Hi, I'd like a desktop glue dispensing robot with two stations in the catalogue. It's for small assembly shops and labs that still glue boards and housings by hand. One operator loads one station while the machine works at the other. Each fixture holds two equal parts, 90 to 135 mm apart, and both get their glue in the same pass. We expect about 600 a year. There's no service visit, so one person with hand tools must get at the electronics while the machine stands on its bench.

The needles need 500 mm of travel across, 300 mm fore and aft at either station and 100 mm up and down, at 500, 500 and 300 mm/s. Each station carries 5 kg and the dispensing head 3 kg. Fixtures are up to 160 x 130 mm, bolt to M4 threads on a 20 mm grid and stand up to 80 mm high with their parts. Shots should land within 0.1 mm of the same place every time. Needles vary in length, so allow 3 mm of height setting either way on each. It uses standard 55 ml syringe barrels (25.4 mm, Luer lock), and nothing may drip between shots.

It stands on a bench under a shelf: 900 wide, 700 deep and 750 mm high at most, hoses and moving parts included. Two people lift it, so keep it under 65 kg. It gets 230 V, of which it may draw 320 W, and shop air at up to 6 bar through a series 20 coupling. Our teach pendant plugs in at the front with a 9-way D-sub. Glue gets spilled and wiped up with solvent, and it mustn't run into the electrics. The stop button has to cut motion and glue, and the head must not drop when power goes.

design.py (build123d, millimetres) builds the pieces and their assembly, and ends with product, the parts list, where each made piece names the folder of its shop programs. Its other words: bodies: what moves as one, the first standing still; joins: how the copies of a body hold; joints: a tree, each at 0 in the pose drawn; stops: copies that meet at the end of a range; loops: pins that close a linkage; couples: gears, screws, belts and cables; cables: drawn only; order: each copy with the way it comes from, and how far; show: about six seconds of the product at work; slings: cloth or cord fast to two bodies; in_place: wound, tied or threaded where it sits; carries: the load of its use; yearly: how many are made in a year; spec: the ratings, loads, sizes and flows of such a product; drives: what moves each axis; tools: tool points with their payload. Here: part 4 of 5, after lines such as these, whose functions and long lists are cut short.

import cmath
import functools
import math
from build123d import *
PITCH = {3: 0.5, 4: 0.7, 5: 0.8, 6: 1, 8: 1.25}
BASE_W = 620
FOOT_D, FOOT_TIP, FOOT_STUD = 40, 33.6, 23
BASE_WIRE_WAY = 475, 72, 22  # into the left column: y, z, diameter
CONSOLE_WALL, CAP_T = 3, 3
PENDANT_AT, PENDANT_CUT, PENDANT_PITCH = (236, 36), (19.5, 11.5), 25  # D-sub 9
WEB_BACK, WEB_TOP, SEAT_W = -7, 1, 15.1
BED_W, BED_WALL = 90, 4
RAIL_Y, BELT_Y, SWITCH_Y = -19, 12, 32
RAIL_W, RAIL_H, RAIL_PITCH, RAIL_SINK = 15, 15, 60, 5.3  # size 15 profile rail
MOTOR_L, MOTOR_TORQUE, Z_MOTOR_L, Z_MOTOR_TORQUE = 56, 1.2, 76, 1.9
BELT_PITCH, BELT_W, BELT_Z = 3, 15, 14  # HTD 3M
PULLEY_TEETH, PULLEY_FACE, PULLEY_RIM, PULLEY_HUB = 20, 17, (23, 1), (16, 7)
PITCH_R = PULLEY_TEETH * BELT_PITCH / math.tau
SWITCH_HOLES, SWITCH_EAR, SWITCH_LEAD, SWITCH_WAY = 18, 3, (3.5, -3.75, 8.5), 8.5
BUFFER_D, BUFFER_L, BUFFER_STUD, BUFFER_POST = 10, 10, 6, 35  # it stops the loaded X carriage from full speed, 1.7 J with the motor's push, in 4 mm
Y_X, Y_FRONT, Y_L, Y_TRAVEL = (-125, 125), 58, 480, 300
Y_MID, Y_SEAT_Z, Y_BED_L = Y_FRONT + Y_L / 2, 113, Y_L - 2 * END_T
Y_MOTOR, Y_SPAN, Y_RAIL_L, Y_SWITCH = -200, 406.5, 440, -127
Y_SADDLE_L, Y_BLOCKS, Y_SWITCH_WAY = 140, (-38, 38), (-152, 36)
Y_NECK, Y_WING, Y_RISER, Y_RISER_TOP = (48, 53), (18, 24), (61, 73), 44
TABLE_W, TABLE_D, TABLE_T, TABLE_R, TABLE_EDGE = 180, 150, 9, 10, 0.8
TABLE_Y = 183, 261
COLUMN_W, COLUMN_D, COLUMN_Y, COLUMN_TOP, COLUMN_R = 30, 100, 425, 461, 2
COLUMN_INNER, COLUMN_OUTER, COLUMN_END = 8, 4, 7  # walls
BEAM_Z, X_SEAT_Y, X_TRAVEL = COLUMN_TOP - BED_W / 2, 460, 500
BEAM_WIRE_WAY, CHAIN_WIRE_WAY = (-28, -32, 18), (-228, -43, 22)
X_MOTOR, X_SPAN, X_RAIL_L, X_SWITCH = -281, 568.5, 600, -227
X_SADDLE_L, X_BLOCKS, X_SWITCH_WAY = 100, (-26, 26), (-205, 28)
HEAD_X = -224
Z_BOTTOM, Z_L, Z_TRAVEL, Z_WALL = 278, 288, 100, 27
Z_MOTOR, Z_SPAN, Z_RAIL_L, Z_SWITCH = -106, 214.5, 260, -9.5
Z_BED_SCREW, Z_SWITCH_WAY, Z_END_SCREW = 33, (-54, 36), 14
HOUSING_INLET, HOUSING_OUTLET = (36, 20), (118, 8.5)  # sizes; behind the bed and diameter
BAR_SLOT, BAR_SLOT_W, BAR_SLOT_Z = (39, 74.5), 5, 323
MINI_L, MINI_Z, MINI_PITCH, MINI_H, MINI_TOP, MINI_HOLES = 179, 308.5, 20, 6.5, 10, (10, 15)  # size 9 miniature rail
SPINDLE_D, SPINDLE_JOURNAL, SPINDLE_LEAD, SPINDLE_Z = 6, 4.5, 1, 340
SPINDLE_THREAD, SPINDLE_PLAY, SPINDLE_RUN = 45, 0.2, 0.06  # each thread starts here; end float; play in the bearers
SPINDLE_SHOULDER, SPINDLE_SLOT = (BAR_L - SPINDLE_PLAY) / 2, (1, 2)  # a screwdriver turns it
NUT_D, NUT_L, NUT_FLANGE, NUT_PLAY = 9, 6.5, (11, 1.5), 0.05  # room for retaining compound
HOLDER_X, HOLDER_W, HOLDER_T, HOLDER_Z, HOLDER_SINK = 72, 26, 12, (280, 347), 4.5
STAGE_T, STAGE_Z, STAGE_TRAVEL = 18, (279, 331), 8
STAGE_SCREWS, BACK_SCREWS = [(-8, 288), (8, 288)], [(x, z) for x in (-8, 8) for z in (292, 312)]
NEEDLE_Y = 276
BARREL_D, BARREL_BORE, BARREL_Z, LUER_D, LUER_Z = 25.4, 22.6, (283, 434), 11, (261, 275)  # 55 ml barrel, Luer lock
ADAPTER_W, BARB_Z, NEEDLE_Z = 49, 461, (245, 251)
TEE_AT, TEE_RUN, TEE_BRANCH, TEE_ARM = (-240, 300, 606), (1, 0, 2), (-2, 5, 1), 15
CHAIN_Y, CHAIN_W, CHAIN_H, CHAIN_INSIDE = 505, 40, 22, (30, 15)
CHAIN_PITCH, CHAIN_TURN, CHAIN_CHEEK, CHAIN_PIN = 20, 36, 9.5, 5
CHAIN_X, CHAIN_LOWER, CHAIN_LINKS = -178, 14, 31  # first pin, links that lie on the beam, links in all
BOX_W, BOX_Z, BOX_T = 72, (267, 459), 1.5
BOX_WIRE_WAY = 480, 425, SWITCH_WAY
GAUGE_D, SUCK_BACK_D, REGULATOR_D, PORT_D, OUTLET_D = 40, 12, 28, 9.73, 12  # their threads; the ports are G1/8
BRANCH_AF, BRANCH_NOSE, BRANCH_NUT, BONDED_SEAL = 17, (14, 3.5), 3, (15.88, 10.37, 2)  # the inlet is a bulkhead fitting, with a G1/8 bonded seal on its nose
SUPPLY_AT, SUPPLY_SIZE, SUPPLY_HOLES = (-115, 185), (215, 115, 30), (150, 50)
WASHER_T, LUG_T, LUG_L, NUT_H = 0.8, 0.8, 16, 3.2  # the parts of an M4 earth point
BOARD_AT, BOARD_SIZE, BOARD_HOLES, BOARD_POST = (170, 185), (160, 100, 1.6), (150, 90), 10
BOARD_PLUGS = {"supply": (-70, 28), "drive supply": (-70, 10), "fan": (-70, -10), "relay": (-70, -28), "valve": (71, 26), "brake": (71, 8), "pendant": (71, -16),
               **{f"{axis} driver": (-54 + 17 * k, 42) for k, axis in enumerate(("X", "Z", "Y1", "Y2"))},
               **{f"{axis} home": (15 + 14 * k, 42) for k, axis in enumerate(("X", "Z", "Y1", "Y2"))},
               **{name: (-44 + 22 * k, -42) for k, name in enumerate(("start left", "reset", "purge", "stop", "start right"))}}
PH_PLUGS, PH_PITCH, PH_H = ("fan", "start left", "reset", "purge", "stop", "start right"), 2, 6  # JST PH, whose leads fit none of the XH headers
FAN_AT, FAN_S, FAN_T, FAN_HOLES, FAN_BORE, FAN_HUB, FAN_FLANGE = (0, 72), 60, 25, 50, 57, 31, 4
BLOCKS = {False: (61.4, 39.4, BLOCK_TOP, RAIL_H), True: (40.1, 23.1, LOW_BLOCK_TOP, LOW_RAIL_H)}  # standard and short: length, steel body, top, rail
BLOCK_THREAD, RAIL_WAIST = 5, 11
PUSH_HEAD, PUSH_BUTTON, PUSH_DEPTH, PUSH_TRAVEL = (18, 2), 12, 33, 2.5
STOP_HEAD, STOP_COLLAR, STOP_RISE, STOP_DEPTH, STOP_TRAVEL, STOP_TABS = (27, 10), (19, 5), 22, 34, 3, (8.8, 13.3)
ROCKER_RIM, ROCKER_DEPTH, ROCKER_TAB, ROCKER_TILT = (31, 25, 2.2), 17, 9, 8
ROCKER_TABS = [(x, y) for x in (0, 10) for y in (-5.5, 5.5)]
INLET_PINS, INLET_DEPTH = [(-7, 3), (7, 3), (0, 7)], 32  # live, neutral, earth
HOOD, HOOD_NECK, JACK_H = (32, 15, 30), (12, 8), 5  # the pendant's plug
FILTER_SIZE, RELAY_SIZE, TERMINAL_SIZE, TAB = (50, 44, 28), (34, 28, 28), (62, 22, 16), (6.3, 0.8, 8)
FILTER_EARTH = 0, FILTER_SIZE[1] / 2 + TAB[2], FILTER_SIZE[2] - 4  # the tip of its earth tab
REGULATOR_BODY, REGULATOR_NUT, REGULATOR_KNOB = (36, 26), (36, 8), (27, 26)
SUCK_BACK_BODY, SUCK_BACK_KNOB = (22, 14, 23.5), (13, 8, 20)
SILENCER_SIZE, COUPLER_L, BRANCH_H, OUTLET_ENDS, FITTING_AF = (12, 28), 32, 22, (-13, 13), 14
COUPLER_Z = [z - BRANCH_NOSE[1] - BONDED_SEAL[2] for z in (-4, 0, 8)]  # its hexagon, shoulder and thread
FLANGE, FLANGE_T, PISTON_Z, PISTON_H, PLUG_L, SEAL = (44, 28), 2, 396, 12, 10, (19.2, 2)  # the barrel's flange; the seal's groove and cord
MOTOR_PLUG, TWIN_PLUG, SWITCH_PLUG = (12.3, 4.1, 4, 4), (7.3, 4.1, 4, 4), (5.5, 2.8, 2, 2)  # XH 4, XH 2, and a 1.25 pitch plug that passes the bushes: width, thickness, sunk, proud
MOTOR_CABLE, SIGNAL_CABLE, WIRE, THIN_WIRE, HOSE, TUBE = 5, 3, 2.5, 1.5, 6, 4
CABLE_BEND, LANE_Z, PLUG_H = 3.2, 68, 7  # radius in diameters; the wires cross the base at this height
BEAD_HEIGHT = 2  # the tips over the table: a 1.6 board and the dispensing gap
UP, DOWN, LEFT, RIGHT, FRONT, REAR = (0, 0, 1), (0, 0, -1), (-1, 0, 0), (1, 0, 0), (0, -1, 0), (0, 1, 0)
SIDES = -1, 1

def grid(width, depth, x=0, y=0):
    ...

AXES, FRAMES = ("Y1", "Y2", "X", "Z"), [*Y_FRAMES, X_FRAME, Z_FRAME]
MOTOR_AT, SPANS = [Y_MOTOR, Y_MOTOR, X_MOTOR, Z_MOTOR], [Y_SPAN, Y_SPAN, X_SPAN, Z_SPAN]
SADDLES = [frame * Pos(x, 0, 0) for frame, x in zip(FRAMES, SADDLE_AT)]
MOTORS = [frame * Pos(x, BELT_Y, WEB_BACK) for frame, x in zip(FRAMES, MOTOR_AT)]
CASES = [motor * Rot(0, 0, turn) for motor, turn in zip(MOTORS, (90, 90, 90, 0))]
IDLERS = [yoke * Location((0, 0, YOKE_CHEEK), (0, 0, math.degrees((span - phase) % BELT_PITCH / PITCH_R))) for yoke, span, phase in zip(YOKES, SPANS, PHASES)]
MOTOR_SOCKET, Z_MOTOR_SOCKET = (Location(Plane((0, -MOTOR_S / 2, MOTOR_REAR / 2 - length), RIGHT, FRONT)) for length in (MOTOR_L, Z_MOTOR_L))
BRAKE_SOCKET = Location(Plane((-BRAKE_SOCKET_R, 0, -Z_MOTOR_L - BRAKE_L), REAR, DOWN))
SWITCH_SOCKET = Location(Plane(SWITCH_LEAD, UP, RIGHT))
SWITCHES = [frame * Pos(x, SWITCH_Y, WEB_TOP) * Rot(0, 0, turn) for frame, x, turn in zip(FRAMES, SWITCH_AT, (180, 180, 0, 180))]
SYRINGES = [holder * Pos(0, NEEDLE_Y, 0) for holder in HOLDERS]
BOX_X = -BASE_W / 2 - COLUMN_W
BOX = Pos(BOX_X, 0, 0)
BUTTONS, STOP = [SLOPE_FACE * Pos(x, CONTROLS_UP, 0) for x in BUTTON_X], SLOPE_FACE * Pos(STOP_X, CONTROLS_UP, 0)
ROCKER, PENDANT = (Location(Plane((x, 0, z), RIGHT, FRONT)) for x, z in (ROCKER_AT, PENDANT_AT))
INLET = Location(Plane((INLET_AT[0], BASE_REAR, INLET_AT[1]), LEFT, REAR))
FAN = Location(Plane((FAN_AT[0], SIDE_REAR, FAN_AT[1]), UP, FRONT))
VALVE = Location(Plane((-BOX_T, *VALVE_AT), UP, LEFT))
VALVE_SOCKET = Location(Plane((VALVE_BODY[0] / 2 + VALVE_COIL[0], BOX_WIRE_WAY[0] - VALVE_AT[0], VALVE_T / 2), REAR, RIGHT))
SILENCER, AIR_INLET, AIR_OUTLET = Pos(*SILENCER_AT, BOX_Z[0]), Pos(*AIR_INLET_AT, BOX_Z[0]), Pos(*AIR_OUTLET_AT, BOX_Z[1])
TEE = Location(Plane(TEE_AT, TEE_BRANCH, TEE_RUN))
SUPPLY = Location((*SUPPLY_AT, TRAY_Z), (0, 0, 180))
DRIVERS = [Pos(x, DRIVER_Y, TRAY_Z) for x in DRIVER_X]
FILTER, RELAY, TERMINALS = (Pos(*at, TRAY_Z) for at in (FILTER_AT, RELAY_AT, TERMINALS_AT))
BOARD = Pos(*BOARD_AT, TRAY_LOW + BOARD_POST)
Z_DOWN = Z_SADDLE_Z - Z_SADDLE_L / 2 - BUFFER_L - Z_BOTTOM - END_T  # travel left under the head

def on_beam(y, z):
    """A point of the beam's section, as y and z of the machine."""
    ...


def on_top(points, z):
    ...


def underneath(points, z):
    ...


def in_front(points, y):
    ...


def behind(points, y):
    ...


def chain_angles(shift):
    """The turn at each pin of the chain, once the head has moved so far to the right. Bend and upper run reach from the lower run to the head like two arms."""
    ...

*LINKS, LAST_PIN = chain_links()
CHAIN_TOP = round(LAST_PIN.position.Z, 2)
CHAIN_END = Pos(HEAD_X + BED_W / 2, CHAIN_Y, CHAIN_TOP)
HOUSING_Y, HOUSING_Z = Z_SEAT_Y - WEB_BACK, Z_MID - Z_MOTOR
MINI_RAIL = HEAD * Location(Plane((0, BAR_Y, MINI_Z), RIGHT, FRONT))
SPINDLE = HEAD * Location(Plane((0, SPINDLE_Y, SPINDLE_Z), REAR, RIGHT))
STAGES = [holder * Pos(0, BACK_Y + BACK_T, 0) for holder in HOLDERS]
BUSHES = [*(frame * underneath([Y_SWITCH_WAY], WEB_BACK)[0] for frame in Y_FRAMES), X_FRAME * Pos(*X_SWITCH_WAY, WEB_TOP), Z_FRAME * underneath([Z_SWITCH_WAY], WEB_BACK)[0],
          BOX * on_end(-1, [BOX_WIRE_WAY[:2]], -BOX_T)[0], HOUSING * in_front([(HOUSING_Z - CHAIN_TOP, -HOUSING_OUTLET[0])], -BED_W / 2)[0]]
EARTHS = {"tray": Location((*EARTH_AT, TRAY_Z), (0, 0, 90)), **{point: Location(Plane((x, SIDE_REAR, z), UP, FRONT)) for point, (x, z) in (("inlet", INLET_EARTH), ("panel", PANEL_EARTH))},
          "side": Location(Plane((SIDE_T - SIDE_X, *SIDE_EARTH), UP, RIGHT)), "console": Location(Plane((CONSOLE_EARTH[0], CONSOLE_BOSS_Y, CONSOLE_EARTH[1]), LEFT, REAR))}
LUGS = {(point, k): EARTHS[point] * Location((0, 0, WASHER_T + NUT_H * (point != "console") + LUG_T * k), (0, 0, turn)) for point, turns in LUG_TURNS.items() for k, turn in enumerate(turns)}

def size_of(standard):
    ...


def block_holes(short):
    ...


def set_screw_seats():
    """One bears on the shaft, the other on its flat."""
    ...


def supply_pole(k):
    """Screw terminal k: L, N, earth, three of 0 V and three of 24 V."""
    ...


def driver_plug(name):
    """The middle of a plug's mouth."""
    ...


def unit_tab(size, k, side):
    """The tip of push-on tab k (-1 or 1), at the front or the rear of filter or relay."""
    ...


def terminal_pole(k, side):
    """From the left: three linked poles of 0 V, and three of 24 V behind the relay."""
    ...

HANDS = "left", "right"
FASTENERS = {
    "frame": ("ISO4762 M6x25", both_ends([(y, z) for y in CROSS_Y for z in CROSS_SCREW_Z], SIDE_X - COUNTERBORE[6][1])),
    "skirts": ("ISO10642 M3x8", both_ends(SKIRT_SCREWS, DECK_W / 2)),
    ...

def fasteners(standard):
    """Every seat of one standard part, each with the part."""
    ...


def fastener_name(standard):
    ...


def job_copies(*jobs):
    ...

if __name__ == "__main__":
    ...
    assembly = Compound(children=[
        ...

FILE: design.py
        *[place * part for place, part in fasteners("ISO7380 M3x16")],  # Button screw M3x16
        *[place * part for place, part in fasteners("ISO7380 M4x6")],  # Button screw M4x6
        *[place * part for place, part in fasteners("ISO7380 M4x8")],  # Button screw M4x8
        *[place * part for place, part in fasteners("ISO7380 M4x10")],  # Button screw M4x10
        *[place * part for place, part in fasteners("ISO7380 M4x16")],  # Button screw M4x16
        *[place * part for place, part in fasteners("ISO7380 M4x35")],  # Button screw M4x35
        *[place * part for place, part in fasteners("ISO7380 M5x16")],  # Button screw M5x16
        *[place * part for place, part in fasteners("ISO10642 M3x8")],  # Countersunk screw M3x8
        *[place * part for place, part in fasteners("ISO10642 M3x10")],  # Countersunk screw M3x10
        *[place * part for place, part in fasteners("ISO10642 M3x16")],  # Countersunk screw M3x16
        *[place * part for place, part in fasteners("ISO10642 M3x20")],  # Countersunk screw M3x20
        *[place * part for place, part in fasteners("ISO10642 M4x12")],  # Countersunk screw M4x12
        *[place * part for place, part in fasteners("ISO4017 M4x8")],  # Hexagon screw M4x8
        *[place * part for place, part in fasteners("SET M3x4")],  # Set screw M3x4
        *[place * part for place, part in fasteners("THUMB M3x8")],  # Thumb screw M3x8
        *[place * part for place, part in fasteners("ISO2338 4x16")],  # Dowel 4x16
        *[place * part for place, part in fasteners("ISO2338 5x16")],  # Dowel 5x16
        *[place * part for place, part in fasteners("ISO2338 5x26")],  # Dowel 5x26
        *[place * part for place, part in fasteners("ISO2338 6x20")],  # Dowel 6x20
        *[place * part for place, part in fasteners("ISO4032 M3")],  # Nut M3
        *[place * part for place, part in fasteners("ISO4032 M4")],  # Nut M4
        *[place * part for place, part in fasteners("ISO10511 M4")],  # Lock nut M4
        *[place * part for place, part in fasteners("ISO7089 M4")],  # Washer M4
        *[place * part for place, part in fasteners("POST M4x10")],  # Lock post M4x10
        *[place * part for place, part in fasteners("STANDOFF M3x10")],  # Standoff M3x10
        *[place * part for place, part in fasteners("CLINCH M3")],  # Clinch nut M3
        *[place * part for place, part in fasteners("CLINCH M4")],  # Clinch nut M4
        *[place * part for place, part in fasteners("STUD M3x25")],  # Clinch stud M3x25
    ])


# ---------------------------------------------------------------- The product's lists
def xyz(vector):
    return [round(value, 3) + 0.0 for value in Vector(vector)]


def spot(place, *point):
    return (place * Pos(*point)).position if point else place.position


def heading(place, way=UP):
    return xyz(spot(place, *way) - place.position)


def made(name, material, finish, *threads):
    return {name: {"folder": name.lower().replace(" ", "_"), "material": material, "finish": finish, **({"threads": list(threads)} if threads else {})}}


def bought(unit, material, finish, grams, *threads, **words):
    return {"bought": unit, "material": material, "finish": finish, "grams": grams, **({"threads": list(threads)} if threads else {}), **words}


def thread(male, d, start, end, pitch=None):
    start, end = (xyz((0, 0, point) if isinstance(point, (int, float)) else point) for point in (start, end))
    return {"male": male, "d": d, "pitch": pitch or PITCH[d], "from": start, "to": end}


def taps(d, places, depth):
    return [thread(False, d, spot(place), spot(place, 0, 0, -depth)) for place in places]


def copies(name, *numbers):
    return [f"{name}-{number}" for number in numbers]


def each(number, *names):
    return [f"{name}-{number}" for name in names]


def pair(k, *names):
    return [f"{name}-{2 * k + n}" for name in names for n in (1, 2)]


def own(k, name):
    """This axis' copy of a piece that the two Y units share."""
    return f"{AXES[k][0]} {name}-{k + 1 if k < 2 else 1}"


def motor(k, *parts):
    return [f"Z motor {part}-1" if k == 3 else f"Motor {part}-{k + 1}" for part in parts]


def guide_blocks(k):
    return pair(k if k < 2 else 0, f"{AXES[k][0]} guide block")


def nut_name(k):
    return f"{HANDS[k].title()} spindle nut-1"


def link_name(k):
    return f"{'Outer' if k % 2 else 'Inner'} chain link-{k // 2 + 1}"


def fixed_drive(k):
    return [own(k, "rail"), own(k, "belt"), *motor(k, "caps", "stator", "plug"), *each(k + 1, "Pulley steady", "Bearing outer ring", "Idler yoke", "Idler hub", "Home switch", "Switch plug", "Cable bush"),
            *job_copies(*(f"{AXES[k]} {job}" for job in ("rail", "motor", "steady", "idler", "yoke", "jack", "switch")))]


def moving_drive(k):
    return [own(k, "saddle"), *guide_blocks(k), *each(k + 1, "Belt clamp", "Belt keeper", "Home flag"), *pair(k, "Buffer stud", "Buffer"),
            *job_copies(*(f"{AXES[k]} {job}" for job in ("blocks", "clamp", "keeper", "flag")))]


# ---- Order of assembly
def put(names, way=UP, travel=60, **words):
    return {"put": [names] if isinstance(names, str) else names, **({} if "path" in words else {"from": xyz(way), "travel": travel}), **words}


def first(*names):
    return {"put": list(names)}


def group(name, way, travel, *steps, **words):
    return [{"group": name, "steps": list(steps)}, put(f"@{name}", way, travel, **words)]


def fasten(*jobs):
    steps = {}
    for job in jobs:
        for name, place in zip(job_copies(job), FASTENERS[job][1]):
            steps.setdefault((job, *heading(place)), []).append(name)
    return [put(names, way, size_of(FASTENERS[job][0])[-1] + 10) for (job, *way), names in steps.items()]


def drive_steps(k):
    """Rail, motor, steady, idler, home switch and belt go into the bed."""
    axis, up, down, along = AXES[k], *(heading(FRAMES[k], way) for way in (UP, DOWN, RIGHT))
    under_rim = {"path": [xyz(Vector(heading(FRAMES[k], FRONT)) * 4), xyz(Vector(up) * 60)]}
    return [put(own(k, "rail"), up), *fasten(f"{axis} rail"),
            *group(f"{axis} motor", down, 160, first(*motor(k, "caps", "stator", "shaft", "plug", *["brake", "brake plug"] * (k == 3))), put(each(k + 1, "Pulley", "Pulley set screws"), up),
                   put(f"Pulley journal-{k + 1}", up, 20)), *fasten(f"{axis} motor"),
            *group(f"{axis} steady", up, 60, first(f"Pulley steady-{k + 1}"), put(each(k + 1, "Bearing inner ring", "Bearing outer ring"), down, 30)), *fasten(f"{axis} steady"),
            *group(f"{axis} idler", up, 60, first(*each(k + 1, "Idler", "Idler hub")), put(f"Idler yoke-{k + 1}", along, 40), *fasten(f"{axis} idler"), **under_rim), *fasten(f"{axis} yoke"),
            put(each(k + 1, "Home switch", "Switch plug"), **under_rim), *fasten(f"{axis} switch"), put(f"Cable bush-{k + 1}", heading(BUSHES[k])), {"put": [own(k, "belt")], "in_place": "threaded"}]


def saddle_steps(k):
    """Blocks, belt clamp and saddle go onto rail and belt."""
    axis, up, down, along, back, across = AXES[k], *(heading(FRAMES[k], way) for way in (UP, DOWN, RIGHT, LEFT, REAR))
    buffers = [each(2 * k + n, "Buffer stud", "Buffer") for n in (1, 2)]
    return [put(guide_blocks(k), along, SPANS[k] + 10),
            *group(f"{axis} clamp", up, 60, first(f"Belt clamp-{k + 1}"), put(f"Belt keeper-{k + 1}", across, 10), *fasten(f"{axis} keeper")),
            *group(f"{axis} saddle", up, 60, first(own(k, "saddle")), put(f"Home flag-{k + 1}", down, 30), *fasten(f"{axis} flag"), *[put("Buffer post-1", back, 20)] * (k == 3),
                   put(buffers[0], back, 20), put(buffers[1], along, 20)), *fasten(f"{axis} blocks", f"{axis} clamp")]


def y_steps(k):
    axis, (rear, front) = AXES[k], pair(k, "Y end plate")
    return [*group(f"{axis} unit", UP, 120, first(own(k, "bed")), *drive_steps(k), *saddle_steps(k), put(rear, REAR, 30), put(front, FRONT, 30), *fasten(f"{axis} ends", f"{axis} jack"),
                   put(own(k, "cover")), *fasten(f"{axis} cover"), put(own(k, "gasket"), DOWN, 100)), *fasten(f"{axis} bed"), put(f"Table-{k + 1}"), *fasten(f"{axis} table")]


def holder_steps(k):
    hand, n = HANDS[k], k + 1
    return [*fasten(f"{hand} holder", f"{hand} lock washer", f"{hand} lock"), put(each(n, "Stage base", "Stage table", "Stage gib", "Stage knobs", "Stage screws"), FRONT), *fasten(f"{hand} stage"),
            *group(f"{hand} cradle", FRONT, 60, first(f"Holder plate-{n}"), put(each(n, "Barrel ring", "Needle cup"), FRONT), *fasten(f"{hand} eyes")), *fasten(f"{hand} holder plate")]


def syringe_steps(k):
    n = k + 1
    bayonet = {"at": xyz(spot(SYRINGES[k])), "axis": UP, "angle": 90}
    return [*group(f"{HANDS[k]} syringe", UP, 100, first(*each(n, "Barrel", "Piston")), put(f"Needle-{n}", DOWN, 20), put(each(n, "Adapter", "Adapter seal"), UP, 20, turn=bayonet)),
            *fasten(f"{HANDS[k]} pinch", f"{HANDS[k]} set screw")]


def earth_steps(point):
    way = heading(EARTHS[point])
    washer, lugs = put(f"Toothed washer-{list(EARTHS).index(point) + 1}", way, 20), [put(f"Earth lug-{n}", way, 20) for n, (at, _) in enumerate(LUGS, 1) if at == point]
    if point == "console":
        return [washer, *lugs, *fasten("console earth")]
    return [*fasten(f"{point} earth stud"), washer, *fasten(f"{point} earth nut"), *lugs, *fasten(f"{point} earth lug nut")]


# ---- Cables and hoses
def route(body, d, *corners):
    """Straight runs between the corners, with round bends."""
    corners = [Vector(corner) for corner in corners]
    legs = [b - a for a, b in zip(corners, corners[1:])]
    room = [leg.length * (0.95 if k in (0, len(legs) - 1) else 0.48) for k, leg in enumerate(legs)]
    points = [(corners[0], legs[0])]
    for k, (corner, a, b) in enumerate(zip(corners[1:], legs, legs[1:])):
        reach = min(max(d, CABLE_BEND * d * math.tan(math.radians(a.get_angle(b) / 2))), room[k], room[k + 1])
        points += [(corner - a.normalized() * reach, a), (corner + b.normalized() * reach, b)]
    return [[body, xyz(point), xyz(way.normalized())] for point, way in points + [(corners[-1], legs[-1])]]


def curve(body, start, end, *points):
    """A free hose through the points, which leaves and arrives along these ways."""
    ways = [Vector(start), *(Vector(b) - Vector(a) for a, b in zip(points, points[2:])), Vector(end)]
    return [[body, xyz(point), xyz(way.normalized())] for point, way in zip(points, ways)]


def cable(d, finish, *stretches):
    return {"d": d, "finish": finish, "through": [point for stretch in stretches for point in stretch]}


def wire(d, finish, *corners):
    return cable(d, f"{finish} plastic", route("frame", d, *corners))


def lead(place, point, way, length):
    """A terminal, and a corner in front of it."""
    return [spot(place, *point), spot(place, *(Vector(point) + Vector(way) * length))]


def rising(corners):
    return [*corners, (corners[-1].X, corners[-1].Y, LANE_Z)]


def lug_lead(point, k, length):
    return lead(LUGS[point, k], (LUG_L, 0, 2), RIGHT, length)


def to_board(plug, dy=0, dx=0):
    x, y = BOARD_PLUGS[plug]
    return rising([spot(BOARD, x + dx, y + dy, BOARD_SIZE[2] + (PH_H if plug in PH_PLUGS else PLUG_H))])[::-1]


def supply_lead(k, length=14):
    x, y, z = supply_pole(k)
    return lead(SUPPLY, (x + 3, y, z + 0.4), RIGHT, length)


def driver_lead(axis, plug, length):
    point = driver_plug(plug)
    return lead(DRIVERS[("X", "Z", "Y1", "Y2").index(axis)], point, (0, math.copysign(1, point[1]), 0), length)


def plug_lead(socket, size, length, core=0):
    return lead(socket, (core * THIN_WIRE / 2, 0, size[3]), UP, length)


def motor_lead(k, length):
    return plug_lead(CASES[k] * (Z_MOTOR_SOCKET if k == 3 else MOTOR_SOCKET), MOTOR_PLUG, length)


def switch_lead(k, depth):
    way = (Y_SWITCH_WAY, Y_SWITCH_WAY, X_SWITCH_WAY, Z_SWITCH_WAY)[k]
    return [spot(SWITCHES[k] * SWITCH_SOCKET, 0, 0, SWITCH_PLUG[3]), spot(FRAMES[k], *way, WEB_TOP + SWITCH_LEAD[2]), spot(FRAMES[k], *way, -depth)]

def up_the_column(dy, inner):
    """From the base into the left column, and out of it into the beam: motor cables lie outside the thin ones."""
    x, dz = -BASE_W / 2 - COLUMN_INNER - (8.5 if inner else 14), 3 if inner else -3
    (y0, z0), (y1, z1) = BASE_WIRE_WAY[:2], on_beam(*BEAM_WIRE_WAY[:2])
    return [(-215, y0 + dy, z0 + dz), (x, y0 + dy, z0 + dz), (x, y1 + dy, z1 - dz)]


def link_body(k):
    return f"chain link {k + 1}" if k >= CHAIN_LOWER - 1 else "frame"


def through_chain(y, z=0):
    return [[link_body(k), xyz(spot(LINKS[k], CHAIN_PITCH / 2, y, z)), heading(LINKS[k], RIGHT)] for k in [0, *range(CHAIN_LOWER - 2, CHAIN_LINKS)]]


def into_chain(dy, inner, y, z=0):
    """Up the column, along the beam and through its top into the chain."""
    *low, top = up_the_column(dy, inner)
    x, hole_y, chain_z = CHAIN_WIRE_WAY[0], X_SEAT_Y - CHAIN_WIRE_WAY[1] + dy + 1, COLUMN_TOP + CHAIN_H / 2 + z
    return [*low, top, (x - 40, *top[1:]), (x, hole_y, top[2]), (x, hole_y, chain_z), (CHAIN_X - 10, CHAIN_Y + y, chain_z)]


def beside(side, *corners):
    """One core of a twin lead."""
    return [Vector(corner) + (0, side * THIN_WIRE / 2, 0) for corner in corners]


def box_tube(*corners):
    return wire(TUBE, "blue", *[(BOX_X + x, y, z) for x, y, z in corners])


def mains_wires(k, colour):
    """Live or neutral: inlet, rocker, filter, supply."""
    side, lane = SIDES[k], -256 - 6 * k
    return [wire(WIRE, colour, *lead(INLET, (*INLET_PINS[k], -INLET_DEPTH), DOWN, 18), (lane, 450, LANE_Z - 6), (lane, 90, LANE_Z - 6), *lead(ROCKER, (*ROCKER_TABS[1 - k], -ROCKER_DEPTH - ROCKER_TAB), DOWN, 25)[::-1]),
            wire(WIRE, colour, *lead(ROCKER, (*ROCKER_TABS[3 - k], -ROCKER_DEPTH - ROCKER_TAB), DOWN, 10), *lead(FILTER, unit_tab(FILTER_SIZE, side, -1), FRONT, 12)[::-1]),
            wire(WIRE, colour, *lead(FILTER, unit_tab(FILTER_SIZE, side, 1), REAR, 9 + 4 * k), (-233 - 5 * k, 119 + 4 * k, 38), *supply_lead(k, 16 + 5 * k)[::-1])]


CONTROLS = "start left", "reset", "purge", "start right"
LANES = {"return": -12.5, "motor": 2.7, "thin": 6.8, "hose": 11.3}  # across the chain
MOVING_END = spot(CHAIN_END)
TO_COLUMN, COLUMN_LANE = (-170, 440, LANE_Z + 4), -BASE_W / 2 - COLUMN_INNER - 8.5
TWIN = ("red", 1), ("black", -1)
CABLES = [
    *mains_wires(0, "brown"), *mains_wires(1, "blue"),
    wire(WIRE, "green", *lead(INLET, (*INLET_PINS[2], -INLET_DEPTH), DOWN, 12), (-200, 506, 104), *lug_lead("inlet", 0, 16)[::-1]),
    wire(WIRE, "green", *lug_lead("panel", 0, 26), *lug_lead("tray", 0, 20)[::-1]),
    wire(WIRE, "green", *lug_lead("tray", 1, 16), (-266, 410, 30), *supply_lead(2, 49)[::-1]),
    wire(WIRE, "green", *lug_lead("tray", 2, 22), (-273, 121, 30), (-240, 121, 48), *lead(FILTER, FILTER_EARTH, REAR, 11)[::-1]),
    wire(WIRE, "green", *lug_lead("panel", 1, 10), (-221, 536, 112), *lug_lead("side", 0, 11)[::-1]),
    wire(WIRE, "green", *lug_lead("side", 1, 33), (-277, 30, 50), (-277, 18, 85), *lug_lead("console", 0, 11)[::-1]),
    wire(WIRE, "black", *rising(supply_lead(4)), *rising(lead(TERMINALS, terminal_pole(0, -1), FRONT, 12))[::-1]),
    wire(WIRE, "red", *rising(supply_lead(7)), *rising(lead(RELAY, unit_tab(RELAY_SIZE, -1, 1), REAR, 12))[::-1]),
    wire(WIRE, "red", *lead(RELAY, unit_tab(RELAY_SIZE, 1, 1), REAR, 12), *lead(TERMINALS, terminal_pole(3, -1), FRONT, 12)[::-1]),
    *[wire(WIRE, colour, *rising(supply_lead(k)), *to_board("supply", offset)) for colour, k, offset in (("black", 5, -2), ("red", 8, 2))],
    *[wire(WIRE, colour, *rising(lead(TERMINALS, terminal_pole(pole, 1), REAR, 10)), *to_board("drive supply", offset)) for colour, pole, offset in (("red", 5, 2), ("black", 2, -2))],
    *[wire(WIRE, "orange", *rising(lead(RELAY, unit_tab(RELAY_SIZE, side, -1), FRONT, 10)), *to_board("relay", -side * 1.25)) for side in SIDES],
    *[wire(WIRE, colour, *[corner + (SIDES[k % 2] * WIRE / 2, 0, 0) for corner in lead(TERMINALS, terminal_pole(pole + k // 2, 1), REAR, 24 + 6 * k + pole)],
           *[corner + (dx, 0, 0) for corner in driver_lead(axis, "supply", 18)[::-1]]) for k, axis in enumerate(("X", "Z", "Y1", "Y2")) for colour, pole, dx in (("red", 3, 2.5), ("black", 0, -2.5))],
    *[wire(SIGNAL_CABLE, "grey", *rising(driver_lead(axis, "signal", 12)), *to_board(f"{axis} driver")) for axis in AXES],
    *[wire(THIN_WIRE, colour, *lead(place, (4 * side, 0, -PUSH_DEPTH), DOWN, 13), *to_board(plug, dx=PH_PITCH / 2 * side)) for place, plug in zip(BUTTONS, CONTROLS) for colour, side in (("white", -1), ("black", 1))],
    *[wire(THIN_WIRE, "orange" if k < 2 else "white", *lead(STOP, (*tab, -STOP_DEPTH), DOWN, 13), *to_board("stop", dx=PH_PITCH * (k - 1.5))) for k, tab in enumerate(grid(*STOP_TABS))],
    wire(SIGNAL_CABLE, "grey", *rising(lead(PENDANT, (0, 0, -10), DOWN, 70)), *to_board("pendant")),
    *[wire(THIN_WIRE, colour, *lead(FAN, (side, -FAN_S / 2, 2), FRONT, 25), (55 + side, 500, LANE_Z), *to_board("fan", PH_PITCH * side)) for colour, side in TWIN],
    *[wire(MOTOR_CABLE, "black", *motor_lead(k, 22), *driver_lead(AXES[k], "motor", 34)[::-1]) for k in range(2)],
    *[wire(SIGNAL_CABLE, "black", *switch_lead(k, Y_SEAT_Z - LANE_Z), *to_board(f"{AXES[k]} home")) for k in range(2)],
    wire(MOTOR_CABLE, "black", *driver_lead("X", "motor", 30), *up_the_column(-2.7, False), (-200, 489.3, 391), *motor_lead(2, 49)[::-1]),
    wire(SIGNAL_CABLE, "black", *to_board("X home")[::-1], TO_COLUMN, *up_the_column(-3, True), (X_SWITCH_WAY[0], 489, 385), *switch_lead(2, 29)[::-1]),
    *[wire(THIN_WIRE, colour, *to_board("valve", 1.25 * side)[::-1], *beside(side, TO_COLUMN, *up_the_column(-6, True)[:2], (COLUMN_LANE, 482, 360), (COLUMN_LANE, *BOX_WIRE_WAY[:2]),
           *plug_lead(BOX * VALVE * VALVE_SOCKET, TWIN_PLUG, 11)[::-1])) for colour, side in TWIN],
    cable(MOTOR_CABLE, "black plastic", route("frame", MOTOR_CABLE, *driver_lead("Z", "motor", 24), (-170, 430, 50), *into_chain(2.7, False, LANES["motor"])), through_chain(LANES["motor"]),
          route("X carriage", MOTOR_CABLE, MOVING_END + (5, LANES["motor"], 0), *[MOVING_END + (x, LANES["motor"], z) for x, z in ((-6, 0), (-19, 21), (-83, 21))], *motor_lead(3, 18)[::-1])),
    *[cable(THIN_WIRE, f"{colour} plastic", route("frame", THIN_WIRE, *to_board("brake", 1.25 * side)[::-1], *beside(side, TO_COLUMN, *into_chain(0, True, LANES["thin"], -3))), through_chain(LANES["thin"] + side * THIN_WIRE / 2, -3),
            route("X carriage", THIN_WIRE, *beside(side, MOVING_END + (5, LANES["thin"], 3), MOVING_END + (-2, LANES["thin"], 3), MOVING_END + (-15, 26, 11)), *plug_lead(CASES[3] * BRAKE_SOCKET, TWIN_PLUG, 11 + side * THIN_WIRE / 2, -side)[::-1])) for colour, side in TWIN],
    cable(SIGNAL_CABLE, "black plastic", route("frame", SIGNAL_CABLE, *to_board("Z home")[::-1], TO_COLUMN, *into_chain(3, True, LANES["thin"], 3)), through_chain(LANES["thin"], 3),
          route("X carriage", SIGNAL_CABLE, *[MOVING_END + (x, LANES["thin"], z) for x, z in ((7, -3), (-4, -4))], *[MOVING_END + (x, LANES["return"], z) for x, z in ((-4, -5), (16, -5), (20, -21))],
                (-146, 470, 478), *switch_lead(3, 30)[::-1])),
    cable(HOSE, "black rubber", curve("frame", FRONT, (-0.6, -0.6, -0.5), spot(PENDANT, 0, 0, 1 + JACK_H + HOOD[2] + HOOD_NECK[1]), (PENDANT_AT[0] - 7, -60, 30))),

    box_tube((-22, 465, 290), (-22, 465, 308), (-22, 452.5, 308)),  # inlet to regulator
    box_tube((-24, 452.5, 326), (-24, 458, 326), (-11, 478, 330), (-11, 478, 359)),  # regulator to valve
    box_tube((-48, 452.5, 326), (-48, 478, 326), (-48, 478, 370), (-36, 478, 411), (-36, 462, 411)),  # regulator to gauge
    box_tube((-22, 473.5, 282), (-22, 497, 282), (-30, 497, 363.5), (-30, 450, 363.5)),  # inlet to needle valve
    box_tube((-42, 450, 363.5), (-42, 465, 363.5), (-43, 465, 298.5)),  # needle valve to venturi
    box_tube((-43, 472, 280), (-43, 491, 280), (-43, 491, 305), (-11, 491, 335), (-11, 491, 359)),  # vacuum to the valve's exhaust port
    box_tube((-11, 471, 378), (-11, 457, 378), (-11, 457, 410), (-16, 478, 432), (-16, 478, 446)),  # valve to outlet
    cable(HOSE, "clear", curve("frame", UP, RIGHT, spot(BOX * AIR_OUTLET, 0, 0, OUTLET_ENDS[1]), (-345, 500, 520), (-322, 538, 548), (-290, 562, 540), (-266, 560, 496), (-240, 532, 474), (CHAIN_X - 26, CHAIN_Y + LANES["hose"], 472)),
          through_chain(LANES["hose"]), route("X carriage", HOSE, MOVING_END + (5, LANES["hose"], 0), MOVING_END + (-6, LANES["hose"], 0), *[(HEAD_X + x, HOUSING_Y + HOUSING_OUTLET[0], CHAIN_TOP) for x in (24, -BED_W / 2)]),
          curve("X carriage", (0, -1, 0), (0.25, -1, 0.4), (-292, 504, 534), (-282, 430, 556)), curve("left syringe", heading(TEE, LEFT), heading(TEE, LEFT), spot(TEE, TEE_ARM + 12, 0, 0), spot(TEE, TEE_ARM, 0, 0))),
]

# ---- Joints
MOVERS, CARRIERS = ("Y1 table", "Y2 table", "X carriage", "Z slide"), ("frame", "frame", "frame", "X carriage")
AXIS_WAYS, AXIS_SPEEDS = (REAR, REAR, RIGHT, UP), (500, 500, 500, 300)
RANGES = [[Y_MID - y - Y_TRAVEL / 2, Y_MID - y + Y_TRAVEL / 2] for y in TABLE_Y] + [[-HEAD_X - X_TRAVEL / 2, -HEAD_X + X_TRAVEL / 2], [-Z_DOWN, Z_TRAVEL - Z_DOWN]]
END_STOPS = [(("Buffer-2", "Y end plate-2"), ("Buffer-1", "Y end plate-1")), (("Buffer-4", "Y end plate-4"), ("Buffer-3", "Y end plate-3")),
             (("Buffer-5", "Left column-1"), ("Buffer-6", "Right column-1")), (("Buffer-8", "Z end block-2"), ("Buffer-7", "Z end block-1"))]
HOLDING_PULLS = [1000 * torque / PITCH_R for torque in (MOTOR_TORQUE, MOTOR_TORQUE, MOTOR_TORQUE, Z_MOTOR_TORQUE)]
BEAD_Z = Y_SEAT_Z + Y_RISER_TOP + TABLE_T + BEAD_HEIGHT - NEEDLE_Z[0]
SPACING = [end + side * (BAR_SLOT_W - 4) / 2 - HOLDER_X for end, side in zip(BAR_SLOT, SIDES)]
MOVING_LINKS = range(CHAIN_LOWER - 1, CHAIN_LINKS)


def joint(name, kind, on, moves, at, axis, limits=None, **words):
    return {"name": name, "type": kind, "on": on, "moves": moves, "at": xyz(at), "axis": xyz(axis), **({"range": list(limits)} if limits else {}), **words}


def program(*moves):
    steps, now = [], {}
    for seconds, targets in moves:
        count = round(abs(targets.get("X", now.get("X", 0)) - now.get("X", 0)) / (CHAIN_PITCH / 4))
        for k in range(1, count + 1):
            move = {name: round(now.get(name, 0) + (value - now.get(name, 0)) * k / count, 2) for name, value in targets.items()}
            turns = {f"chain pin {pin + 1}": round(chain_angles(move["X"])[pin] - chain_angles(0)[pin], 4) for pin in MOVING_LINKS[:-1]}
            steps.append({"move": move | turns, "seconds": round(seconds / count, 3), "steady": True})
        steps += [] if count else [{"move": targets, "seconds": seconds}]
        now |= targets
    return steps


def bead(table, x, y, dose, **meanwhile):
    """Both needles dip and draw a frame of glue, 20 by 80, on the parts of one table."""
    pistons = lambda share: {f"{hand} piston": dose + share for hand in HANDS}
    return [(0.55, {"Z": BEAD_Z}), (0.45, {table: y + 80, **pistons(1.6), **meanwhile}), (0.15, {"X": x + 20, **pistons(2)}), (0.45, {table: y, **pistons(3.6)}), (0.15, {"X": x, **pistons(4)}), (0.55, {"Z": 10})]


ALUMINIUM, EXTRUSION, SHEET, STEEL_SHEET = "aluminium 6061-T6", "aluminium 6063-T6", "aluminium 5052-H32", "steel DC01"
TURNING_STEEL, BRASS = "free-cutting steel 11SMnPb30", "brass C360"
SATIN, CASE_PAINT = "aluminium", "#c8c9cc paint"
MOTOR, LONG_MOTOR = (f"NEMA stepper motor 23, 56 x {length}, D shaft 8, {torque} N m, with plug" for length, torque in ((MOTOR_L, MOTOR_TORQUE), (Z_MOTOR_L, Z_MOTOR_TORQUE)))
BRAKE_MOTOR = f"{LONG_MOTOR} and permanent-magnet power-off brake 24 V 11 W, 2 N m"
IDLER_UNIT, BEARING_UNIT = "toothed idler pulley HTD 3M, 20 teeth, 15 mm belt, bore 5, on two ball bearings with spacer", "flanged ball bearing MF128ZZ, 8 x 12 x 3.5"
SWITCH_UNIT, VALVE_UNIT = "slotted optical switch 5 to 24 V NPN, slot 3, with plug", "solenoid valve 3/2, 24 V 3 W, push-in 4, with plug"
GASKET_STRIP, BRANCH_UNIT = "self-adhesive closed-cell EPDM sponge strip 3 x 1.5", "bulkhead branch fitting M14, female G1/8, two push-in 4"
Y_GUIDE, X_GUIDE, Z_GUIDE = (f"profile rail and two carriages 15, {kind}, {length} long" for kind, length in (("standard", Y_RAIL_L), ("low series, short", X_RAIL_L), ("low series, short", Z_RAIL_L)))
MINI_GUIDE = f"profile rail and two carriages miniature 9, standard, {MINI_L} long"
PULLEY_UNIT, BUFFER_UNIT, FOOT_UNIT = "timing pulley HTD 3M, 20 teeth, 15 mm belt, bore 8", "polyurethane buffer 10 x 10, 90 Shore A, with stud M3 x 6", "rubber foot with stud 40 x 20, M8 x 23, 75 kg"
CHAIN_UNIT = "cable chain 15 x 30, pitch 20, R32, with end brackets"
STAGE_UNIT = "dovetail stage 26 x 52, 8 travel, with worm feed and lock"
SYRINGE_UNIT, ADAPTER_UNIT = "dispensing syringe barrel 55 ml with wiper piston", "syringe air adapter 55 ml with O-ring"
GAUGE_UNIT, REGULATOR_UNIT = "panel pressure gauge 40, 0 to 10 bar, back entry", "panel air regulator 0.5 to 7 bar, push-in 4"
NEEDLE_VALVE, BULKHEAD = "panel needle valve M12, push-in 4", "push-in bulkhead union M12, 6 to 4"
BUTTON_UNIT, STOP_UNIT = "stainless push button switch 16 mm, momentary, 24 V 3 A", "emergency stop switch 16 mm, 27 mm mushroom head, twist release, 2 NC"
ROCKER_UNIT, FAN_UNIT = "lit rocker switch 31 x 25, cut-out 28.5 x 22, 2-pole, 16 A, 230 V", "axial fan 60 x 60 x 25, 24 V 2 W, 38 m3/h"
SUPPLY_UNIT, DRIVER_UNIT = "enclosed power supply 24 V 350 W, 14.6 A, 215 x 115 x 30", "microstep driver 20 to 50 V, 4.2 A peak, 118 x 75 x 34"
FILTER_UNIT, RELAY_UNIT = "mains filter 250 V 6 A, flange mount", "power relay 30 A, coil 24 V 1 W, flange mount"
PLUG_UNIT = "D-sub 9 plug with hood and thumb screws"
G_PITCH = 0.907

product = {
    "name": "Dual-station desktop glue dispensing robot",
    "yearly": 600,
    "pieces": {
        **{name: piece for material, finish, names in (
            (ALUMINIUM, SATIN, ("Left side member", "Right side member", "Cross member", "Pulley steady", "Idler yoke", "Belt clamp", "Y end plate", "Table", "Left column cap", "Right column cap", "Cover block",
                                "Z end block", "Tool plate", "Crossbar", "Spindle bearer", "Holder block", "Holder plate", "Barrel ring", "Needle cup")),
            (EXTRUSION, SATIN, ("Console", "Y bed", "Y cover", "Y saddle", "Left column", "Right column", "Beam", "X cover", "X saddle", "Z bed", "Z cover", "Z saddle", "Motor housing")),
            (SHEET, SATIN, ("Left console cap", "Right console cap", "Motor lid", "Housing lid")),
            (STEEL_SHEET, CASE_PAINT, ("Floor tray", "Floor sill", "Rear panel", "Air box", "Air box lid")),
            (STEEL_SHEET, "zinc steel", ("Belt keeper", "Home flag")),
            ("stainless steel 304", "polished stainless steel", ("Deck",)),
            ("FR4", "green plastic", ("Controller board",))) for kind in names for name, piece in made(kind, material, finish).items()},
        **made("Spacing spindle", TURNING_STEEL, "blackened steel", *[thread(True, SPINDLE_D, side * SPINDLE_SHOULDER, side * SPINDLE_THREAD) for side in SIDES]),
        **made("Left spindle nut", BRASS, "brass", thread(False, SPINDLE_D, -NUT_L, NUT_FLANGE[1])),
        **made("Right spindle nut", BRASS, "brass", thread(False, SPINDLE_D, -NUT_L, NUT_FLANGE[1])),
        **{fastener_name(standard): {"bought": standard, "finish": "stainless steel"} for standard, _ in FASTENERS.values()},
        "Set screw M3x4": bought("stainless set screw M3 x 4, nylon-tipped", "stainless steel 304", "stainless steel", 0.2, thread(True, 3, 0, -4)),
        "Thumb screw M3x8": bought("knurled screw with nylon tip M3 x 8, head 6", "stainless steel 303", "stainless steel", 1.1, thread(True, 3, 0, -8)),
        "Lock post M4x10": bought("steel hexagon standoff M4 x 10, male-female", "steel", "zinc steel", 3.2, thread(True, 4, 0, -BUFFER_STUD), thread(False, 4, MINI_TOP, MINI_TOP - BUFFER_STUD - 1)),
        "Y gasket": bought(f"{GASKET_STRIP}, laid round a Y unit", "foam rubber", "black rubber", 1),
        "Console gasket": bought(f"{GASKET_STRIP}, along the console", "foam rubber", "black rubber", 0.5),
        "Foot stud": bought(FOOT_UNIT, "zinc steel", "zinc steel", 25, thread(True, 8, 0, FOOT_STUD)),
        "Foot": bought(FOOT_UNIT, "rubber", "black rubber", 23),
        **{f"{axis} rail": bought(unit, "bearing steel", "ground steel", round(weight * length))
           for axis, unit, length, weight in (("Y", Y_GUIDE, Y_RAIL_L, 1.45), ("X", X_GUIDE, X_RAIL_L, 1.25), ("Z", Z_GUIDE, Z_RAIL_L, 1.25))},
        **{f"{axis} guide block": bought(unit, "bearing steel", "ground steel", 90 if short else 180, *taps(4, on_top(block_holes(short), BLOCKS[short][2]), BLOCK_THREAD))
           for axis, unit, short in (("Y", Y_GUIDE, False), ("X", X_GUIDE, True), ("Z", Z_GUIDE, True))},
        # Each belt is a cut length whose ends meet in the clamp, and the jack screw draws it to 65 N, so that no strand goes slack: 88 N on the steady, 42 N on the motor; drawn closed
        **{f"{axis} belt": bought(f"timing belt HTD 3M, 15 wide, steel cords, cut to {round(2 * span + PULLEY_TEETH * BELT_PITCH)}", "rubber", "black rubber", round(span / 12), flexible=True)
           for axis, span in (("Y", Y_SPAN), ("X", X_SPAN), ("Z", Z_SPAN))},
        **{f"{name} {part}": bought(unit, material, finish, grams) for name, unit, stator in (("Motor", MOTOR, 585), ("Z motor", BRAKE_MOTOR, 935))
           for part, material, finish, grams in (("caps", "die-cast aluminium", "aluminium", 106), ("stator", "laminated steel", "black paint", stator), ("shaft", "stainless steel 303", "ground steel", 9.4), ("plug", "pa66", "white plastic", 0.5))},
        "Z motor brake": bought(BRAKE_MOTOR, "steel", "black paint", 300),
        "Z motor brake plug": bought(BRAKE_MOTOR, "pa66", "white plastic", 0.3),
        "Pulley": bought(PULLEY_UNIT, "aluminium 6061", "aluminium", 12, *[thread(False, 4, tip, tip + Vector(way) * 4) for way, tip in set_screw_seats()]),
        "Pulley set screws": bought(PULLEY_UNIT, "steel 45H", "black steel", 0.6, *[thread(True, 4, tip, tip + Vector(way) * 3.5) for way, tip in set_screw_seats()]),
        "Pulley journal": bought("ground steel pin 8 h6 x 12", "steel", "ground steel", 4.7),
        "Bearing inner ring": bought(BEARING_UNIT, "bearing steel", "ground steel", 0.5),
        "Bearing outer ring": bought(BEARING_UNIT, "bearing steel", "ground steel", 0.7),
        "Idler": bought(IDLER_UNIT, "aluminium 6061", "aluminium", 13),
        "Idler hub": bought(IDLER_UNIT, "bearing steel", "ground steel", 4),
        "Home switch": bought(SWITCH_UNIT, "pc", "black plastic", 3),
        "Switch plug": bought(SWITCH_UNIT, "pa66", "white plastic", 0.1),
        "Buffer stud": bought(BUFFER_UNIT, "zinc steel", "zinc steel", 0.7, thread(True, 3, 0, -BUFFER_STUD)),
        "Buffer": bought(BUFFER_UNIT, "polyurethane rubber", "black rubber", 0.8),
        "Buffer post": bought(f"brass hexagon standoff M3 x {BUFFER_POST}, male-female", "brass", "brass", 7.6, thread(True, 3, 0, -BUFFER_STUD), thread(False, 3, BUFFER_POST, BUFFER_POST - BUFFER_STUD - 1)),
        **{name: bought(CHAIN_UNIT, "pa6", "black plastic", 8) for name in ("Fixed chain end", "Inner chain link", "Outer chain link", "Moving chain end")},
        "Cable tie": bought("cable tie 2.5 x 100", "pa66", "black plastic", 0.2, flexible=True),
        "Mini rail": bought(MINI_GUIDE, "bearing steel", "ground steel", 68),
        "Mini guide block": bought(MINI_GUIDE, "bearing steel", "ground steel", 16, *taps(3, on_top(grid(*MINI_HOLES), MINI_TOP), 3)),
        "Stage base": bought(STAGE_UNIT, "aluminium", "aluminium", 37, *taps(3, behind(STAGE_SCREWS, STAGE_T), 5)),
        "Stage table": bought(STAGE_UNIT, "aluminium", "aluminium", 28, *taps(3, in_front(BACK_SCREWS, 0), 5.5)),
        "Stage gib": bought(STAGE_UNIT, "brass", "#cfc6a8 paint", 4),
        "Stage knobs": bought(STAGE_UNIT, "stainless steel 303", "stainless steel", 3.5),
        "Stage screws": bought(STAGE_UNIT, "steel", "black steel", 0.6),
        "Barrel": bought(SYRINGE_UNIT, "pp", "#ececf0 plastic", 17, thread(False, 8, LUER_Z[0], LUER_Z[0] + 8, 2.5)),
        "Piston": bought(SYRINGE_UNIT, "hdpe", "white plastic", 1.3),
        "Needle": bought("dispensing needle 18 G, Luer lock", "stainless steel 304", "stainless steel", 4, thread(True, 8, LUER_Z[0], LUER_Z[0] + 6, 2.5)),
        "Adapter": bought(ADAPTER_UNIT, "pom", "#0f8a47 plastic", 12),
        "Adapter seal": bought(ADAPTER_UNIT, "silicone", "#b5483c plastic", 0.25),
        "Hose tee": bought("push-in tee 6 mm", "pom", "#1f48b0 plastic", 6),
        "Gauge case": bought(GAUGE_UNIT, "steel and brass", "chrome", 70, thread(True, GAUGE_D, 0, -10, 1.5)),
        "Gauge dial": bought(GAUGE_UNIT, "aluminium", "#b4b8c4 paint", 2),
        "Gauge pointer": bought(GAUGE_UNIT, "aluminium", "black paint", 0.15),
        "Gauge window": bought(GAUGE_UNIT, "pc", "clear", 1.2),
        "Gauge nut": bought(GAUGE_UNIT, "pa6", "black plastic", 2, thread(False, GAUGE_D, -BOX_T, -BOX_T - 4, 1.5)),
        "Regulator": bought(REGULATOR_UNIT, "die-cast aluminium", "aluminium", 90, thread(True, REGULATOR_D, -BOX_T, REGULATOR_NUT[1] + 1, 1)),
        "Regulator nut": bought(REGULATOR_UNIT, "pom", "black plastic", 4, thread(False, REGULATOR_D, 0, REGULATOR_NUT[1], 1)),
        "Regulator knob": bought(REGULATOR_UNIT, "pom", "black plastic", 8),
        "Needle valve": bought(NEEDLE_VALVE, "aluminium", "nickel", 22, thread(True, SUCK_BACK_D, -BOX_T, SUCK_BACK_KNOB[1], 1)),
        "Needle valve nut": bought(NEEDLE_VALVE, "brass", "nickel", 2.7, thread(False, SUCK_BACK_D, 0, 3, 1)),
        "Needle valve knob": bought(NEEDLE_VALVE, "pom", "black plastic", 2),
        "Solenoid valve": bought(VALVE_UNIT, "aluminium", "aluminium", 75),
        "Valve plug": bought(VALVE_UNIT, "pa66", "white plastic", 0.3),
        "Venturi": bought("vacuum ejector, push-in 4, exhaust G1/8", "aluminium", "aluminium", 14, thread(False, PORT_D, BOX_T, BOX_T + 8, G_PITCH)),
        "Silencer": bought("air silencer G1/8", "pom", "#1550b4 plastic", 3, thread(True, PORT_D, 0, 8, G_PITCH)),
        "Inlet branch": bought(BRANCH_UNIT, "brass", "nickel", 34, thread(False, PORT_D, -BRANCH_NOSE[1], 9 - BRANCH_NOSE[1], G_PITCH), thread(True, BRANCH_NOSE[0], -BRANCH_NOSE[1], BOX_T, 1)),
        "Inlet nut": bought(BRANCH_UNIT, "brass", "nickel", 2.4, thread(False, BRANCH_NOSE[0], -BRANCH_NUT, 0, 1)),
        "Inlet seal": bought("bonded sealing washer G1/8, steel with nitrile lip", "steel and nitrile", "zinc steel", 1.2),
        "Coupler plug": bought("quick coupling plug series 20, G1/8", "steel", "nickel", 17, thread(True, PORT_D, *COUPLER_Z[1:], G_PITCH)),
        "Bulkhead union": bought(BULKHEAD, "brass", "nickel", 16, thread(True, OUTLET_D, -BOX_T, OUTLET_ENDS[1] - 3, 1)),
        "Bulkhead nut": bought(BULKHEAD, "brass", "nickel", 2, thread(False, OUTLET_D, 0, 4, 1)),
        "Bulkhead collar": bought(BULKHEAD, "pom", "#1f48b0 plastic", 0.3),
        "Button body": bought(BUTTON_UNIT, "stainless steel 304", "stainless steel", 13.7, thread(True, 16, 0, -15, 1)),
        "Button": bought(BUTTON_UNIT, "stainless steel 304", "stainless steel", 2.3),
        "Button nut": bought(BUTTON_UNIT, "nickel brass", "nickel", 2.4, thread(False, 16, -CONSOLE_WALL, -CONSOLE_WALL - 3, 1)),
        "Stop body": bought(STOP_UNIT, "pa6", "yellow plastic", 5, thread(True, 16, -9.5, -0.5, 1)),
        "Stop head": bought(STOP_UNIT, "pa6", "red plastic", 6),
        "Stop nut": bought(STOP_UNIT, "pa6", "grey plastic", 0.6, thread(False, 16, -CONSOLE_WALL, -CONSOLE_WALL - 4, 1)),
        "Stop contacts": bought(STOP_UNIT, "pa6", "grey plastic", 5),
        "Rocker housing": bought(ROCKER_UNIT, "pa66", "black plastic", 11.2),
        "Rocker": bought(ROCKER_UNIT, "pc", "#ff2a14 plastic", 3),
        "Pendant socket": bought("D-sub 9 panel socket, solder cups", "steel and pbt", "nickel", 6),
        "Jack post": bought("D-sub jack post M3 x 5", "brass", "nickel", 1.2, thread(True, 3, 0, -BUFFER_STUD), thread(False, 3, JACK_H, 0.5)),
        "Pendant plug": bought(PLUG_UNIT, "abs", "black plastic", 14),
        "Plug screw": bought(PLUG_UNIT, "steel and abs", "black plastic", 1.6, thread(True, 3, -12, -16)),
        "Mains inlet": bought("IEC appliance inlet C14, 10 A, with fuse, snap-in, 2 mm panel", "pa6", "black plastic", 17),
        "Fan frame": bought(FAN_UNIT, "pbt, glass-filled", "black plastic", 37.7),
        "Fan rotor": bought(FAN_UNIT, "pbt, glass-filled, on a steel ring magnet", "dark grey plastic", 26),
        "Power supply": bought(SUPPLY_UNIT, "aluminium", "aluminium", 760, *taps(4, underneath(grid(*SUPPLY_HOLES), 0), 4)),
        "Terminal cover": bought(SUPPLY_UNIT, "pc", "clear", 2.6),
        "Stepper driver": bought(DRIVER_UNIT, "aluminium", "black paint", 210),
        "Driver plugs": bought(DRIVER_UNIT, "pa66", "green plastic", 25),
        "Mains filter": bought(FILTER_UNIT, "steel can", "tin", 92),
        "Filter terminals": bought(FILTER_UNIT, "pa66", "black plastic", 1.5),
        "Drive relay": bought(RELAY_UNIT, "pbt", "black plastic", 34),
        "Relay terminals": bought(RELAY_UNIT, "pbt", "grey plastic", 1.5),
        "Terminal block": bought("terminal block 6 poles, 25 A, pitch 10, with two three-pole link bars", "pa66", "grey plastic", 44),
        "Toothed washer": bought("toothed lock washer M4, DIN 6798 A", "spring steel", "zinc steel", 0.2),
        "Cable bush": bought("nylon cable bush, push-in, hole 8.5", "pa66", "black plastic", 0.25),
        **{f"{hand.title()} hose": bought(f"air hose 6 x 4, clear polyurethane, {hand} branch", "tpu", "clear", grams, tube=HOSE) for hand, grams in zip(HANDS, (3, 4.5))},
        "Earth lug": bought("ring terminal M4, 1.5 mm2", "copper", "tin", 1),
    },
    "bodies": {
        "frame": ["Left side member-1"],
        **{MOVERS[k]: [*moving_drive(k), f"Table-{k + 1}", *job_copies(f"{AXES[k]} table")] for k in range(2)},
        "X carriage": [*moving_drive(2), *fixed_drive(3), *each(1, "Z bed", "Z cover", "Motor housing", "Housing lid", "Z motor brake", "Z motor brake plug", "Moving chain end"), *pair(0, "Z end block"), "Cable bush-6", "Cable tie-2",
                       *job_copies("Z bed", "Z dowels", "housing", "housing lid", "Z ends", "Z cover", "moving chain end")],
        "Z slide": [*moving_drive(3), *each(1, "Buffer post", "Tool plate", "Crossbar", "Mini rail"), *pair(0, "Spindle bearer"), *job_copies("tool plate M5", "tool plate M4", "crossbar", "mini rail", "bearers", "spindle")],
        **{f"{axis} rotor": [*motor(k, "shaft"), *each(k + 1, "Pulley", "Pulley set screws", "Pulley journal", "Bearing inner ring")] for k, axis in enumerate(AXES)},
        **{f"{axis} idler": [f"Idler-{k + 1}"] for k, axis in enumerate(AXES)},
        "spindle": ["Spacing spindle-1"],
        **{f"{hand} holder": [nut_name(k), *each(k + 1, "Holder block", "Mini guide block", "Stage base", "Stage knobs", "Stage screws"),
                              *job_copies(*(f"{hand} {job}" for job in ("holder", "stage", "post", "lock washer", "lock")))] for k, hand in enumerate(HANDS)},
        **{f"{hand} syringe": [*each(k + 1, "Stage table", "Stage gib", "Holder plate", "Barrel ring", "Needle cup", "Barrel", "Needle", "Adapter", "Adapter seal"), *each(1, "Hose tee", "Left hose", "Right hose") * (k == 0),
                               *job_copies(*(f"{hand} {job}" for job in ("holder plate", "eyes", "pinch", "set screw")))] for k, hand in enumerate(HANDS)},
        **{f"{hand} piston": [f"Piston-{k + 1}"] for k, hand in enumerate(HANDS)},
        **{link_body(k): [link_name(k)] for k in MOVING_LINKS},
        **{f"{name} button": [f"Button-{k + 1}"] for k, name in enumerate(CONTROLS)},
        "stop button": ["Stop head-1"], "rocker": ["Rocker-1"], "fan": ["Fan rotor-1"],
    },
    # Screws in the moving axes and the lock posts take thread locker, which the joins leave out
    "joins": [
        *[[job_copies(f"{axis} idler")[0], f"Idler yoke-{k + 1}", "press"] for k, axis in enumerate(AXES)],
        *[[*each(n, "Bearing outer ring", "Pulley steady"), "press"] for n in range(1, 5)],
        *[[*each(n, "Pulley journal", name), "glue"] for n in range(1, 5) for name in ("Pulley", "Bearing inner ring")],  # retaining compound; a weak grade in the bearing
        *[[dowel, f"{HANDS[k // 2].title()} side member-1", "press"] for k, dowel in enumerate(job_copies("column dowels"))],
        *[[*each(n, "Y gasket", "Y bed"), "glue"] for n in (1, 2)], ["Console gasket-1", "Console-1", "glue"],  # self-adhesive
        *[[dowel, "Beam-1", "press"] for dowel in job_copies("beam dowels")],
        *[[dowel, "X saddle-1", "press"] for dowel in job_copies("Z dowels")],
        *[[name, "Floor tray-1", "press"] for name in job_copies("standoffs", "unit nuts")],
        *[[name, "Air box-1", "press"] for name in job_copies("air box nuts", "valve studs")],
        *[[name, f"Floor sill-{k // 4 + 1}", "press"] for k, name in enumerate(job_copies("sill nuts"))],
        *[[f"Cable bush-{k + 1}", wall, "press"] for k, wall in enumerate(("Y bed-1", "Y bed-2", "Beam-1", "Z bed-1", "Air box-1", "Motor housing-1"))],
        *[[f"{hand.title()} hose-1", name, "press"] for k, hand in enumerate(HANDS) for name in ("Hose tee-1", f"Adapter-{k + 1}")],  # held by the tee's collet and the adapter's barb, and pulled off by hand
        *[[nut_name(k), f"Holder block-{k + 1}", "glue"] for k in range(2)],  # retaining compound
        *[[*each(n, "Adapter seal", "Barrel"), "press"] for n in (1, 2)],  # an O-ring, squeezed by 15%; the adapter holds by its bayonet hooks
        *[[f"{name} knob-1", f"{name}-1", "press"] for name in ("Regulator", "Needle valve")],
        *[[f"Gauge {part}-1", "Gauge case-1", "press"] for part in ("dial", "pointer", "window")],
        ["Rocker housing-1", "Console-1", "snap"], ["Mains inlet-1", "Rear panel-1", "snap"],
    ],

    "joints": [
        *[joint(axis, "slide", CARRIERS[k], MOVERS[k], spot(SADDLES[k], 0, RAIL_Y, RAIL_H), AXIS_WAYS[k], RANGES[k]) for k, axis in enumerate(AXES)],
        *[joint(f"{axis} {wheel}", "hinge", CARRIERS[k], f"{axis} {wheel}", spot(places[k]), heading(FRAMES[k])) for k, axis in enumerate(AXES) for wheel, places in (("rotor", MOTORS), ("idler", IDLERS))],
        # The spindle sets the spacing with the lock screws slack; these then clamp each holder to the crossbar, so that no play of spindle or nut reaches the needles
        joint("spindle", "hinge", "Z slide", "spindle", spot(SPINDLE), LEFT, [360 * way / SPINDLE_LEAD for way in SPACING], holds_by=["Spacing spindle-1", nut_name(1)]),
        *[joint(f"{hand} spacing", "slide", "Z slide", f"{hand} holder", spot(MINI_RAIL, side * HOLDER_X, 0, 0), (side, 0, 0), SPACING) for hand, side in zip(HANDS, SIDES)],
        *[joint(f"{hand} level", "slide", f"{hand} holder", f"{hand} syringe", spot(STAGES[k], 0, STAGE_T / 2, sum(STAGE_Z) / 2), UP, (-STAGE_TRAVEL / 2, STAGE_TRAVEL / 2), holds_by=each(k + 1, "Stage base", "Stage table"))
          for k, hand in enumerate(HANDS)],
        *[joint(f"{hand} piston", "slide", f"{hand} syringe", f"{hand} piston", spot(SYRINGES[k], 0, 0, PISTON_Z), DOWN, (PISTON_Z + PISTON_H + PLUG_L - BARREL_Z[1], PISTON_Z - BARREL_Z[0] - 1), holds_by="load")
          for k, hand in enumerate(HANDS)],
        *[joint(f"chain pin {k + 1}", "hinge", link_body(k - 1), link_body(k), spot(LINKS[k]), FRONT, (-chain_angles(0)[k] - 0.5 * (k in MOVING_LINKS[1:]), CHAIN_TURN + 0.5 - chain_angles(0)[k]), limp=True) for k in MOVING_LINKS],
        *[joint(name, "slide", "frame", f"{name} button", spot(place), heading(place, DOWN), (0, PUSH_TRAVEL)) for name, place in zip(CONTROLS, BUTTONS)],
        # The stop's head latches down, and a twist lets it go; only its stroke is listed
        joint("stop", "slide", "frame", "stop button", spot(STOP), heading(STOP, DOWN), (0, STOP_TRAVEL)),
        joint("power", "hinge", "frame", "rocker", spot(ROCKER, 0, 0, ROCKER_RIM[2] / 2), heading(ROCKER, REAR), (-2 * ROCKER_TILT, 0)),
        joint("fan", "hinge", "frame", "fan", spot(FAN), FRONT),
    ],
    "stops": [
        *[{"joint": axis, "at": end, "between": list(meeting)} for axis, ends, meetings in zip(AXES, RANGES, END_STOPS) for end, meeting in zip(ends, meetings)],
        *[{"joint": f"{hand} spacing", "at": end, "between": [*job_copies(f"{hand} lock"), "Crossbar-1"]} for hand in HANDS for end in SPACING],
    ],
    "loops": [{"between": [link_body(CHAIN_LINKS - 1), "X carriage"], "at": xyz(spot(LAST_PIN)), "axis": FRONT}],
    "couples": [
        *[{"follows": f"{axis} rotor", "drive": axis, "ratio": -360 / (PULLEY_TEETH * BELT_PITCH) * Vector(AXIS_WAYS[k]).dot(Vector(heading(FRAMES[k], RIGHT))),
           "between": each(k + 1, "Pulley", "Belt clamp"), "belt": own(k, "belt")} for k, axis in enumerate(AXES)],
        *[{"follows": f"{axis} idler", "drive": f"{axis} rotor", "between": each(k + 1, "Idler", "Pulley"), "belt": own(k, "belt")} for k, axis in enumerate(AXES)],
        *[{"follows": f"{hand} spacing", "drive": "spindle", "ratio": SPINDLE_LEAD / 360, "between": [nut_name(k), "Spacing spindle-1"], "left": hand == "left"} for k, hand in enumerate(HANDS)],
    ],
    # Pull at the belt: a stepper's holding torque is its peak, and half of it is left at working speed. Z asks 66 N to lift its payload at 2.5 m/s2
    "drives": [{"joint": axis, "by": motor(k, "caps", "shaft"), "rated": round(HOLDING_PULLS[k] / 2), "peak": int(HOLDING_PULLS[k]), "speed": AXIS_SPEEDS[k], "brake": axis == "Z"} for k, axis in enumerate(AXES)],
    "tools": [*[{"on": f"Table-{k + 1}", "at": xyz(spot(SADDLES[k], 0, 0, Y_RISER_TOP + TABLE_T)), "payload_kg": 5} for k in range(2)],
              {"on": "Crossbar-1", "at": [HEAD_X, NEEDLE_Y, NEEDLE_Z[0]], "payload_kg": 3}],
